Subject: One-way needle roller clutch for our feed drive

Hello,

We build feed drives for label printers and ticket machines. We need a one-way needle roller clutch that sits between the shaft and a steel gear hub, so that the shaft drives the hub one way and runs free the other. We expect to use 500,000 a year.

The neighbours are fixed. The shaft is 10 h5, hardened to at least 670 HV, with a 15 degree lead-in. The hub bore is 14 N6 and runs straight through, with no shoulder or groove. There is 13.5 mm along the shaft between a collar and the cover. Separate bearings carry the radial load and hold the shaft within 0.02 mm of the bore's centre.

The clutch must hold 4.5 N m. After a reversal it should carry that torque within 5 degrees of shaft movement, or the labels drift. While it runs free, either the shaft or the hub may turn, at up to 8,000 rpm. It works greased for life in a closed gearcase at 0 to 60 °C.

Our fitters press it into the hub as one unit, and the shaft comes out for service. Nothing may fall out when it does. They must be able to see the locking direction before pressing, because a clutch fitted backwards means a scrapped hub.

We are aiming for 0.80 euro each. The clutch will be made by a needle bearing works. If you need a mould, their tool room builds them with four side slides at most.

Regards,
Purchasing, feed drives

The designer's answer:

## What 4.5 N m does inside a 2 mm gap

Between the 10 mm shaft and the 14 mm bore there are 2 mm a side for everything. Rollers jam between the shaft and ramps in the outer member. The torque leaves through the press fit.

I size for 5.3 N m, 18 % over the brief, because the ramps will never share the load evenly.

- Force at the shaft surface: 5.3 N m / 5 mm = 1,060 N, or 106 N on each of ten rollers.
- Force squeezing each roller: 106 / tan 3.5° = 1,730 N.
- Friction needed in the hub bore: 757 N at 7 mm radius over 17.3 kN of outward push is 0.044, under the 0.08 that I count on, so the press fit needs no key.

The other cases are free running at 8,000 rpm, a shaft 0.02 mm off centre, and the clutch with no shaft in it.

## Fitting rollers into the gap

I take 4,000 MPa as the limit for hardened line contact. The pressures below are at the brief's 4.5 N m, counting only the rollers' parallel length.

| Option | Pressure on the shaft | Verdict |
|---|---|---|
| Ten 1.5 mm rollers straight on the shaft, 12 mm wide | 3,560 MPa | Chosen; 3,870 MPa at 5.3 N m |
| Inner ring 0.5 mm thick, ten 1.0 mm rollers | 4,050 MPa | Over the limit, and one more hard ring to pay for |
| Eight 1.5 mm rollers | 3,980 MPa | Nothing left for uneven sharing |
| 10 mm wide, rollers 2 mm shorter | 4,300 MPa | Over the limit |

Twelve rollers would lower the pressure, but the cage bars are only about 0.75 mm thick at the waist. Two more pockets take 6° from each pitch, or 0.57 mm at that radius, and leave about 0.2 mm. The 12 mm width leaves 1.5 mm of the axial room free.

For the outer member, a turned ring with broached ramps would work. With 0.5 mm of wall over the rollers it would be slow to cut and easy to distort. A cup drawn from strip gets its ramps from the punch and brings one lip with it. The 0.80 euro aim decides for the cup.

## A wedge that keeps its angle

I count on a friction of at least 0.08. Half the wedge angle must have a tangent below that. At 3.5° it is 0.061. At 3° the pressure at 5.3 N m rises to 4,180 MPa, so 3.5° stays.

A flat ramp would not keep this angle. The roller moves 0.32 mm out of the wedge, which is 3.2° around the shaft, and there the full angle would be 10.2°. Half of that has a tangent of 0.089, and the roller would slip. So each ramp is an arc of 6.5 mm radius about a point beside the axis. The full angle then stays within 0.05° of 7° over the whole travel.

A radial change moves the roller 1 / sin 7° = 8.2 times as far along the ramp. That sets the room in each pocket:

| Cause | Into the wedge | Out of it |
|---|---|---|
| Full torque (parts give about 0.016 mm, an estimate) | 0.13 | – |
| Thinnest h5 shaft | 0.03 | – |
| Press fit closing the cup | – | 0.08 |
| Shaft 0.02 mm off centre | 0.16 | 0.16 |
| Ramp scatter | 0.08 | 0.08 |
| Moulding | 0.05 | 0.05 |
| Needed, mm | 0.45 | 0.37 |
| Given, mm | 0.40, plus 0.05 play of the cage | 0.32, plus 0.05 play of the cage |

With only 0.30 mm into the wedge, the pockets would fall 0.10 mm short on a shaft 0.02 mm off centre. Some rollers would reach their stops and leave the load to the rest. The longer travel would also run each roller 0.04 mm into the next spring's tab, so the cage bars and their keyways sit about 0.1 mm further round. The roller then clears the tab by 0.06 mm as drawn. Moulding can take 0.05 mm of that, so the first cages have to be measured here.

## Ten small springs for a quick grip

Without springs the rollers would lie anywhere in their pockets and grip late and unevenly. Spring fingers moulded on the cage would save ten pieces, but nylon under constant bending at 60 °C relaxes. I use a steel leaf for each roller.

When the hub turns, rollers are thrown outward and slide toward the deep end. A 0.12 g roller at 8,000 rpm pulls with 0.49 N, and sin 7° of that is 0.06 N along the ramp. The leaf presses with about 0.1 N, an estimate still to be tested. Its two wings bear about 0.5 mm from the roller's ends and keep it parallel to the shaft.

## Keeping it together without a shaft

With no shaft, the springs push the rollers up the ramps until the cage stops them. The circle under them is then 9.90 mm. The pocket slot at the cage bore is 1.37 mm wide at mid-length and 1.47 mm at its ends, so as drawn a 1.5 mm roller cannot fall through. The shaft has to be turned in the free direction as it goes in, to move the rollers back.

Outward, only the cup holds the rollers. Two lips with a 10.6 mm bore shut the cage in with 0.3 mm of float. Ten keys on the cage bars sit in keyways of the cup, so the pockets stay in time with the ramps.

An arrow 0.05 mm deep on the thick lip marks the face to press on and the way the turning hub locks. A driving shaft locks the opposite way.

## Pieces, materials and processes

| Piece | Count | Material | Process | What it asks of the shape |
|---|---|---|---|---|
| Cup | 1 | 16MnCr5 | Blanked, drawn, ironed on a ramp punch, marked, pierced, trimmed, case hardened, tumbled | Ramps straight along the axis; round bottom corner |
| Cage | 1 | PA6-GF30 | Injection moulded | Pockets that four slides can leave |
| Roller | 10 | 100Cr6 | Cropped, hardened, ground, polished, sorted in 0.002 mm steps | Plain cylinder, relieved ends |
| Spring | 10 | Stainless spring steel 301 | Progressive die, stress relieved | One thickness; bend radii of at least four thicknesses |

The second lip is rolled in after filling, and the plastic cage cannot go through the furnace. So the cup's last millimetre is a band 0.35 mm thick that is kept soft. Rolled to an inner radius of 0.5 mm, its outer skin stretches by 0.175 / 0.675 = 26 %.

Ten pockets on four slides means groups of three, two, three and two. The outer pocket of a three lies 36° off its slide's path. The pocket walls flare by 37°, which leaves 1° of draft. Ribs on the core form the inner part of each pocket.

Strip, wire, granulate and lithium soap grease are bought. The works grinds the rollers itself.

## Filling a cage that cannot hold its rollers outward

1. Set the cage on an indexing arbor and clip a spring over each bar.
2. Slide a sleeve over the cage and load the rollers through its window, one pocket at a time.
3. Push the cup on, open mouth first, with its keyways on the keys. It drives the sleeve back and takes over the rollers.
4. Roll in the thin lip on the same arbor.
5. Grease, then test locking direction, torque and drag in a ring gauge.

## Check against the brief

| Target | Verdict |
|---|---|
| 10 h5 shaft, 14 N6 bore, no shoulder | Met: 10 mm under the working rollers, 14 mm outside, held by the press fit |
| 13.5 mm along the shaft | Met: 12 mm |
| 4.5 N m | To be tested in the real hub, also with the shaft 0.02 mm off centre; the pockets give the 0.45 mm that this needs, and the pressure is 3,560 MPa if all ten share the load |
| Full torque within 5° | To be tested; 0.13 mm of roller travel is 0.26 mm at the shaft, about 3° |
| 8,000 rpm, either member | To be tested; 0.06 N needed, about 0.1 N there |
| Greased for life, 0 to 60 °C | To be tested with the chosen grease |
| One unit, nothing falls out | Met as drawn: the lips shut the cage in, and its slots are narrower than the rollers, by 0.13 mm at mid-length and 0.03 mm at the ends; 0.05 mm of moulding scatter would open the ends, but leave the middle 0.08 mm narrower |
| Direction visible | Met: arrow on the pressing face; the shaft drives the hub against the arrow, so the fitters must be told |
| Four side slides | Met: four, with 1° of draft left on the outer pockets |
| 500,000 a year | To be tested in a pilot run; the processes suit five million rollers and springs |
| 0.80 euro | Not costed; served by the drawn, unground cup and the one-piece moulded cage |

Weak spots that stay open:

- The thin cup leans on the hub, so a soft or thin hub lowers the torque. I need the hub's wall and hardness from the buyer to work out by how much.
- The spring force is low, and the spring's tab catches the bar by only about 0.14 mm. The cup above keeps it on. If the rollers drift at 8,000 rpm, the wings must be bent further open.
- The core ribs shut against the bore pin at only 0.5°, so flash may grow in the slots as the mould wears. More angle would cut away the lips that hold the rollers, so the mould's shut-off faces have to be renewed in time.
- The lips stand 0.3 mm off the shaft and stop coarse dirt only; the closed gearcase has to keep out the rest.
- The slots' ends are only 0.03 mm narrower than the rollers. If the moulding scatters there, the middle of the slot has to hold the roller. Try this without a shaft on the first cages, before release.

Open points:

- Full torque on a shaft 0.02 mm off centre needs a test before the cage and its mould are released. The pockets give the 0.45 mm into the wedge with nothing to spare, and a roller that still reaches its stop leaves its load to the rest.

design.py (build123d, millimetres) builds the pieces and their assembly, and ends with product, the parts list, where each made piece names the folder of its shop programs. Its other words: bodies: what moves as one, the first standing still; joins: how the copies of a body hold; joints: a tree, each at 0 in the pose drawn; flexible: thin and springy; stops: copies that meet at the end of a range; springs: their two ends; order: each copy with the way it comes from, and how far; show: about six seconds of the product at work; stands: false if it is held, hung or bolted down; mounted: what a wall, door or bench holds; set: formed after fitting; part_of: the larger machine; yearly: how many are made in a year; spec: the ratings, loads, sizes and flows of such a product.

FILE: design.py
"""Drawn-cup one-way needle roller clutch, 10 x 14 x 12.

Seen from the thick lip, a shaft that turns clockwise rolls the needles up the ramps and locks; the other way it runs free.
At the rated 5.3 N m each roller presses with 1.7 kN, or 3,870 MPa on the shaft at most; the host's housing backs the thin cup.
Cup and cage lie along z, with the thick lip's face at z = 0. The first pocket is on +x, and its wedge narrows toward +y.
"""
from math import cos, degrees, radians, sin, tan

from build123d import *

SHAFT_D = 10  # under the rollers at work: hardened shaft 10 h5
CUP_D = 14  # press fit in a steel housing 14 N6
WIDTH = 12
COUNT = 10
PITCH = 360 / COUNT
PHASE = 11

# Rollers
ROLLER_D, ROLLER_L, ROLLER_CORNER = 1.5, 8.8, 0.2
RELIEF, RELIEF_L = 0.004, 1  # the ends fall away in an arc, so that their edges carry no peak
WEDGE = 7  # between ramp and shaft: tan 3.5 = 0.06 is under the friction of 0.08, so it locks
# Room from the working place; the keys' play adds 0.05 each way, as the cage gives way to a roller at its stop.
RUN_IN = 0.4  # into the wedge: 0.13 for full torque, 0.03 for a thin shaft, 0.16 for one 0.02 off centre, 0.08 for the ramps' scatter, 0.05 for the moulding
RUN_OUT = 0.32  # out of it: 0.08 for the press fit, 0.16 for a shaft 0.02 off centre, ramps and moulding as before

# Cup
LIP_D = 10.6
THICK_LIP, THICK_CORNER = 0.65, 0.9
ARROW_R, ARROW_L, ARROW_W, ARROW_HEAD, ARROW_DEPTH = 5.7, 1.6, 0.15, 0.35, 0.05
THIN_LIP, THIN_CORNER = 0.35, 0.85  # left soft, and rolled in after filling
BAND_Z = 11  # the wall is as thin as that lip from here on
LAND_R, FLOOR_FILLET = 6.4, 0.4  # the bore between the ramps, and its corner
RAMP_BACK, RAMP_FILLET = 0.9, 0.3  # the steep flank behind each roller
KEYWAY_FILLET = 0.1  # each land has a keyway for a bar of the cage, as deep as the band
LEAD = 30  # ramps and keyways run out at this angle above the corner, and lead the roller set in from the band

# Cage
CAGE_Z, CAGE_L = 0.8, 10.7  # it floats 0.3 between the lips
CAGE_BORE, CAGE_EDGE, DRAFT = 10.2, 0.3, 0.5  # the bore widens from mid-length to a chamfer at each end
CAGE_PLAY = 0.1  # a side, over rings and keys: room for moulding, damp and heat
KEY_PLAY = 0.05  # at each flank: the ten keys time the cage and centre both its ends
POCKET_L = ROLLER_L + 0.2
FRONT_LIP, BACK_LIP = 50, 60  # they stop the roller at each end of its travel, and leave a slot of 1.37 at mid-length to 1.47 at its ends
SEAT_TILT, SEAT_Y, SHELF_R = 7, -0.75, 5.39  # the spring's seat, and the shelf that hides it
NOTCH_PLAY = 0.05  # the spring's tab lies in a notch in its bar's key
MOUTH_X, MOUTH_Y, MOUTH_W, FLARE = 5.7, -0.1, 2.83, 37  # each pocket flares, so that four slides can form all ten
MOUTH_DIP = 0.27  # inside this arc a rib of the core forms the pocket, and passes under the front ring

# Spring: a leaf with two wings, and a tab that clips over the bar
STRIP, WING_R, TAB_R = 0.05, 0.4, 0.2
LEAF_X, LEAF_W, LEAF_MIDDLE = 5.4, 0.57, 2.8  # the wings' roots lie well away from the tab's corners
WING_STEP, WING_STEP_L = 0.1, 1  # the wings slant outward from their roots, clear of the shelf
WING_ANGLE, TIP_ANGLE, TIP_L = 24, 32, 0.15
WING_FREE = 2  # degrees further than it sits without a shaft; with one, the leaf presses with 0.1 N
TAB_W, TAB_TOP, TAB_LEG, TAB_ANGLE = 1.2, 0.6, 0.6, 100
TAB_FREE = 3  # degrees further than it sits, at both bends: it grips the bar with 0.2 N


def polar(length, angle):
    return Vector(length * cos(radians(angle)), length * sin(radians(angle)))


# Each ramp is an arc about a point beside the axis, so the wedge keeps its angle as the roller runs in.
PITCH_R = (SHAFT_D + ROLLER_D) / 2
RAMP_R = PITCH_R + ROLLER_D / 2
RAMP_CENTRE = Vector(PITCH_R, 0) - polar(PITCH_R, WEDGE)
# Without a shaft the springs hold the rollers at REST, as drawn; the shaft moves them back by RUN_IN.
REST, RELEASED = (RAMP_CENTRE + polar(PITCH_R, WEDGE + degrees(run / PITCH_R)) for run in (RUN_IN, -RUN_OUT))
BAND_R = CUP_D / 2 - THIN_LIP
RING_R, KEY_R = LAND_R - CAGE_PLAY, BAND_R - CAGE_PLAY
MID_Z = CAGE_Z + CAGE_L / 2
SEAT = Rot(Z=-SEAT_TILT)
SPRING_GAP = REST.rotate(Axis.Z, SEAT_TILT).Y - ROLLER_D / 2 - SEAT_Y
WING_L = (SPRING_GAP - STRIP - (2 * WING_R + STRIP) * (1 - cos(radians(WING_ANGLE)))) / sin(radians(WING_ANGLE))


def mouth():
    """The outer part of a pocket. Between two of these a bar narrows to its key."""
    back, front = (Vector(MOUTH_X, MOUTH_Y + side * MOUTH_W / 2) for side in (-1, 1))
    with BuildSketch() as section:
        with BuildLine():
            SagittaArc(back, front, MOUTH_DIP)
            Polyline(front, front + polar(2, FLARE), back + polar(2, -FLARE), back)
        make_face()
    return section.sketch


def ramp_ring():
    """The cup's bore: a ramp for each roller, and between them lands with a keyway."""
    beside_key = offset(mouth(), -KEY_PLAY)
    with BuildSketch() as ramp:
        with Locations(RAMP_CENTRE):
            Circle(RAMP_R)
        with Locations((RAMP_R, -RAMP_BACK)):  # cut off by the flank, at 45 degrees
            Polygon((-1, -1), (1, 1), (-1, 4), align=None, mode=Mode.INTERSECT)
    with BuildSketch() as keyways:
        Circle(BAND_R)
        with PolarLocations(0, COUNT):
            add(beside_key, mode=Mode.SUBTRACT)
    with BuildSketch() as ring:
        Circle(LAND_R)
        with PolarLocations(0, COUNT):
            add(ramp.sketch)
        fillet(ring.vertices(), RAMP_FILLET)
        add(keyways.sketch)
        fillet(ring.vertices(Select.LAST), KEYWAY_FILLET)
    return ring.sketch


def cup_room(top):
    """The room in the cup, from the thick lip up to top."""
    ramps, run = ramp_ring(), (BAND_R - LAND_R) / tan(radians(LEAD))
    foot = THICK_LIP + FLOOR_FILLET
    with BuildPart() as room:
        with BuildSketch(Plane.XY.offset(foot)):
            add(ramps)
        extrude(amount=BAND_Z - foot)
        with BuildSketch(Plane.XZ):  # the run-out
            Polygon((LAND_R, foot), (BAND_R, foot), (BAND_R, foot + run), align=None)
        revolve(axis=Axis.Z, mode=Mode.SUBTRACT)
        with BuildSketch(Plane.XZ) as plain:  # the corner, the lead-in and the band
            Polygon((0, THICK_LIP), (LAND_R, THICK_LIP), (LAND_R, BAND_Z - run), (BAND_R, BAND_Z), (BAND_R, top), (0, top), align=None)
            fillet(plain.vertices().group_by(Axis.Y)[0].sort_by(Axis.X)[-1], FLOOR_FILLET)
        revolve(axis=Axis.Z)
    return room.part


def cup_outside(top):
    """The cup's outside with its arrow, up to top."""
    with BuildPart() as outside:
        with BuildSketch():
            Circle(CUP_D / 2)
        extrude(amount=top)
        fillet(outside.edges().sort_by(Axis.Z)[0], THICK_CORNER)
        with BuildSketch(), Locations(Rot(Z=-90 - PHASE) * Pos(X=ARROW_R)):
            Rectangle(ARROW_W, ARROW_L)
            with Locations((0, -ARROW_L / 2)):
                RegularPolygon(ARROW_HEAD, 3, rotation=-90)
        extrude(amount=ARROW_DEPTH, mode=Mode.SUBTRACT)
    return outside.part


def make_cup():
    outside, room = cup_outside(WIDTH), cup_room(WIDTH - THIN_LIP)
    with BuildPart() as cup:
        add(outside)
        fillet(cup.edges().sort_by(Axis.Z)[-1], THIN_CORNER)
        add(room, mode=Mode.SUBTRACT)
        fillet(cup.edges(Select.LAST).sort_by(Axis.Z)[-1], THIN_CORNER - THIN_LIP)
        Hole(LIP_D / 2)
    return cup.part


def make_roller():
    radius, end = ROLLER_D / 2, ROLLER_L / 2
    with BuildPart() as roller:
        with BuildSketch(Plane.XZ):
            with BuildLine():
                side = Line((radius, 0), (radius, end - ROLLER_CORNER - RELIEF_L))
                relief = TangentArc(side @ 1, (radius - RELIEF, end - ROLLER_CORNER), tangent=side % 1)
                corner = TangentArc(relief @ 1, (radius - RELIEF - ROLLER_CORNER, end), tangent=relief % 1)
                Polyline(corner @ 1, (0, end), (0, 0), side @ 0)
            make_face()
        revolve(axis=Axis.Z)
        mirror(about=Plane.XY)
    return roller.part


def saddle(leg):
    """The line on which the spring's tab lies on its bar: up the seat, over the top and down the far side."""
    with BuildLine() as line:
        rise = Line((LEAF_X, SEAT_Y), (LEAF_X + LEAF_W, SEAT_Y))
        over = JernArc(rise @ 1, rise % 1, TAB_R, -TAB_ANGLE)
        top = PolarLine(over @ 1, TAB_TOP, direction=over % 1)
        down = JernArc(top @ 1, top % 1, TAB_R, -TAB_ANGLE)
        PolarLine(down @ 1, leg, direction=down % 1)
    return line.wire()


def wing_outline(tip):
    """One wing, seen flat on: out along its inner edge, and back along its outer one."""
    root = LEAF_MIDDLE / 2
    return [(0, root), (WING_STEP, root + WING_STEP_L), (WING_STEP, tip),
            (LEAF_W + WING_STEP, tip), (LEAF_W + WING_STEP, root + WING_STEP_L), (LEAF_W, root)]


def make_spring():
    tab = saddle(TAB_LEG)
    with BuildPart() as spring:
        with BuildSketch(Plane.ZY.offset(-LEAF_X)):
            with BuildLine():
                middle = Line((0, SEAT_Y), (LEAF_MIDDLE / 2, SEAT_Y))
                root = JernArc(middle @ 1, middle % 1, WING_R + STRIP, WING_ANGLE)
                wing = PolarLine(root @ 1, WING_L, direction=root % 1)
                crown = JernArc(wing @ 1, wing % 1, WING_R, -TIP_ANGLE)
                PolarLine(crown @ 1, TIP_L, direction=crown % 1)
                offset(amount=STRIP, side=Side.LEFT)
            make_face()
        extrude(amount=2 * LEAF_W, dir=(1, 0, 0))
        with BuildSketch(Plane.XZ), Locations((LEAF_X, 0)):
            Polygon((0, 0), (LEAF_W, 0), *wing_outline(spring.part.bounding_box().max.Z)[::-1], align=None)
        extrude(amount=ROLLER_D, both=True, mode=Mode.INTERSECT)
        mirror(about=Plane.XY)
        with BuildSketch():
            make_face(tab.offset_2d(STRIP, side=Side.LEFT).edges())
        extrude(amount=TAB_W / 2, both=True)
    return spring.part


def cage_bore():
    """The bore's profile, from mid-length to an end."""
    mouth = CAGE_BORE / 2 + CAGE_L / 2 * tan(radians(DRAFT))
    return [(CAGE_BORE / 2, 0), (mouth, CAGE_L / 2 - CAGE_EDGE), (mouth + CAGE_EDGE, CAGE_L / 2)]


def core_rib():
    """The inner part of a pocket, from the cage's front face to the rear ring. Its walls make a dovetail of each bar."""
    seat, far = (SEAT * saddle(1)).order_edges()[0], (Rot(Z=PITCH) * SEAT * saddle(1)).order_edges()[-1]
    front, back = REST + polar(ROLLER_D / 2, FRONT_LIP + 90), RELEASED + polar(ROLLER_D / 2, -BACK_LIP - 90)
    outside, start, length = mouth(), Plane.XY.offset(-CAGE_L / 2), (CAGE_L + POCKET_L) / 2
    with BuildPart() as rib:
        with BuildSketch(start):
            Polygon(seat @ 1 - seat % 1, seat @ 1, far @ 0, far @ 1, align=None)
            Circle(SHELF_R, mode=Mode.SUBTRACT)
        extrude(amount=length)
        draft(rib.faces().filter_by(Axis.Z, reverse=True), Plane.XY, DRAFT)
        with BuildSketch(start):  # the slot: its narrow lips are the roller's seats, and have no draft
            Polygon(back - polar(0.4, -BACK_LIP), back + polar(0.5, -BACK_LIP), REST,
                    front + polar(0.35, FRONT_LIP), front - polar(0.4, FRONT_LIP), align=None)
        extrude(amount=length)
        with BuildSketch(start):
            add(outside)
        extrude(amount=length, mode=Mode.SUBTRACT)
    return rib.part


def make_cage():
    """Two rings and ten bars, whose crests are the keys. Its origin is at mid-length."""
    rib, outside, top = core_rib(), mouth(), (SEAT * saddle(TAB_LEG)).order_edges()[2]
    key_lead = (KEY_R - RING_R) / tan(radians(LEAD))
    with BuildPart() as cage:
        with BuildSketch(Plane.XZ):
            Polygon((KEY_R, 0), (KEY_R, POCKET_L / 2 - key_lead), (RING_R, POCKET_L / 2), (RING_R, CAGE_L / 2 - CAGE_EDGE),
                    (RING_R - CAGE_EDGE, CAGE_L / 2), *cage_bore()[::-1], align=None)
            mirror(about=Plane.XZ)
        revolve(axis=Axis.Z)
        with PolarLocations(0, COUNT):
            add(rib, mode=Mode.SUBTRACT)
        with BuildSketch(), PolarLocations(0, COUNT):
            add(outside)
        extrude(amount=POCKET_L / 2, both=True, mode=Mode.SUBTRACT)
        with BuildSketch(), PolarLocations(0, COUNT), Locations(top @ 0.5):  # the notches
            Rectangle(1, 2, rotation=90 - TAB_ANGLE - SEAT_TILT, align=(Align.MIN, Align.CENTER))
        extrude(amount=TAB_W / 2 + NOTCH_PLAY, both=True, mode=Mode.SUBTRACT)
    return cage.part


LYING = Pos(0, -WIDTH / 2, CUP_D / 2) * Rot(X=-90) * Rot(Z=PHASE)
POCKETS = {i + 1: LYING * Rot(Z=i * PITCH) * Pos(Z=MID_Z) for i in range(COUNT)}

if __name__ == "__main__":
    roller, spring = make_roller(), make_spring()
    assembly = Compound(children=[
        LYING * make_cup(),  # Cup-1
        POCKETS[1] * make_cage(),  # Cage-1
        *[place * Pos(REST) * roller for place in POCKETS.values()],  # Roller
        *[place * SEAT * spring for place in POCKETS.values()],  # Spring
    ])


def at(place, point):
    return list((place * Pos(point)).position)


def way(place, vector):
    return list(Vector(at(place, vector.normalized())) - place.position)


def rollers(slide, turn, seconds):
    move = {f"roller{n}.{name}": value for n in POCKETS for name, value in (("slide", slide), ("turn", turn))}
    return {"move": move, "seconds": seconds}


TRAVEL = RUN_IN + RUN_OUT
product = {
    "name": "One-way needle roller clutch 10 x 14 x 12",
    "yearly": 500000,
    "part_of": "one-way drive (feed roller, reel or gearbox) with a 10 mm shaft in a 14 mm bore",
    "pieces": {
        # The grease fill isn't drawn
        "Cup": {"folder": "cup", "material": "case-hardening steel 16MnCr5", "finish": "polished steel", "set": True},
        "Cage": {"folder": "cage", "material": "PA6-GF30", "finish": "black plastic"},
        "Roller": {"folder": "roller", "material": "bearing steel 100Cr6", "finish": "polished steel"},
        "Spring": {"folder": "spring", "material": "stainless spring steel 301", "finish": "stainless steel", "flexible": True},
    },
    "bodies": {"cup": ["Cup-1", "Cage-1"], **{f"roller {n}": [f"Roller-{n}"] for n in POCKETS}},
    "joins": [[f"Spring-{n}", "Cage-1", "snap"] for n in POCKETS],
    # A roller follows the ramp's arc, which lies within 0.012 of this straight slide
    "joints": [{"name": f"roller{n}", "type": "turn-slide", "on": "cup", "moves": f"roller {n}", "at": at(place, REST),
                "axis": way(place, RELEASED - REST), "about": [0, 1, 0], "range": {"slide": [0, TRAVEL]}}
               for n, place in POCKETS.items()],
    # The pocket's rear flank stops each roller at TRAVEL too; only the front one is listed
    "stops": [{"joint": f"roller{n}.slide", "at": 0, "between": [f"Roller-{n}", "Cage-1"]} for n in POCKETS],
    "springs": [{"copy": f"Spring-{n}", "from": ["cup", at(place * SEAT, (LEAF_X + LEAF_W / 2, SEAT_Y))], "to": [f"roller {n}", at(place, REST)]}
                for n, place in POCKETS.items()],
    # The pockets open outward, so the filled cage is never carried: it stays on an indexing arbor, and the cup comes to it.
    "order": [
        {"put": ["Cage-1"]},
        *[{"put": [f"Spring-{n}"], "from": way(place, polar(1, -SEAT_TILT)), "travel": 3} for n, place in POCKETS.items()],
        # The rollers go in through a window in the nest's sleeve, which keeps them in their pockets.
        *[{"put": [f"Roller-{n}"], "from": way(place, polar(1, 0)), "travel": 3} for n, place in POCKETS.items()],
        # The cup's open mouth pushes that sleeve back and takes the rollers over; then the thin lip is rolled in, on the same arbor.
        {"put": ["Cup-1"], "from": [0, -1, 0], "travel": WIDTH + 2},
    ],
    "show": [rollers(TRAVEL, 20, 0.6), {**rollers(TRAVEL, 380, 1.4), "steady": True}, rollers(0, 360, 0.6), rollers(0, 360, 0.4),
             rollers(TRAVEL, 380, 0.6), {**rollers(TRAVEL, 740, 1.4), "steady": True}, rollers(0, 720, 0.6)],
    "stands": False,
    "mounted": ["Cup-1"],
    "spec": {"size": [CUP_D, WIDTH, CUP_D], "grams": 4.1},
}
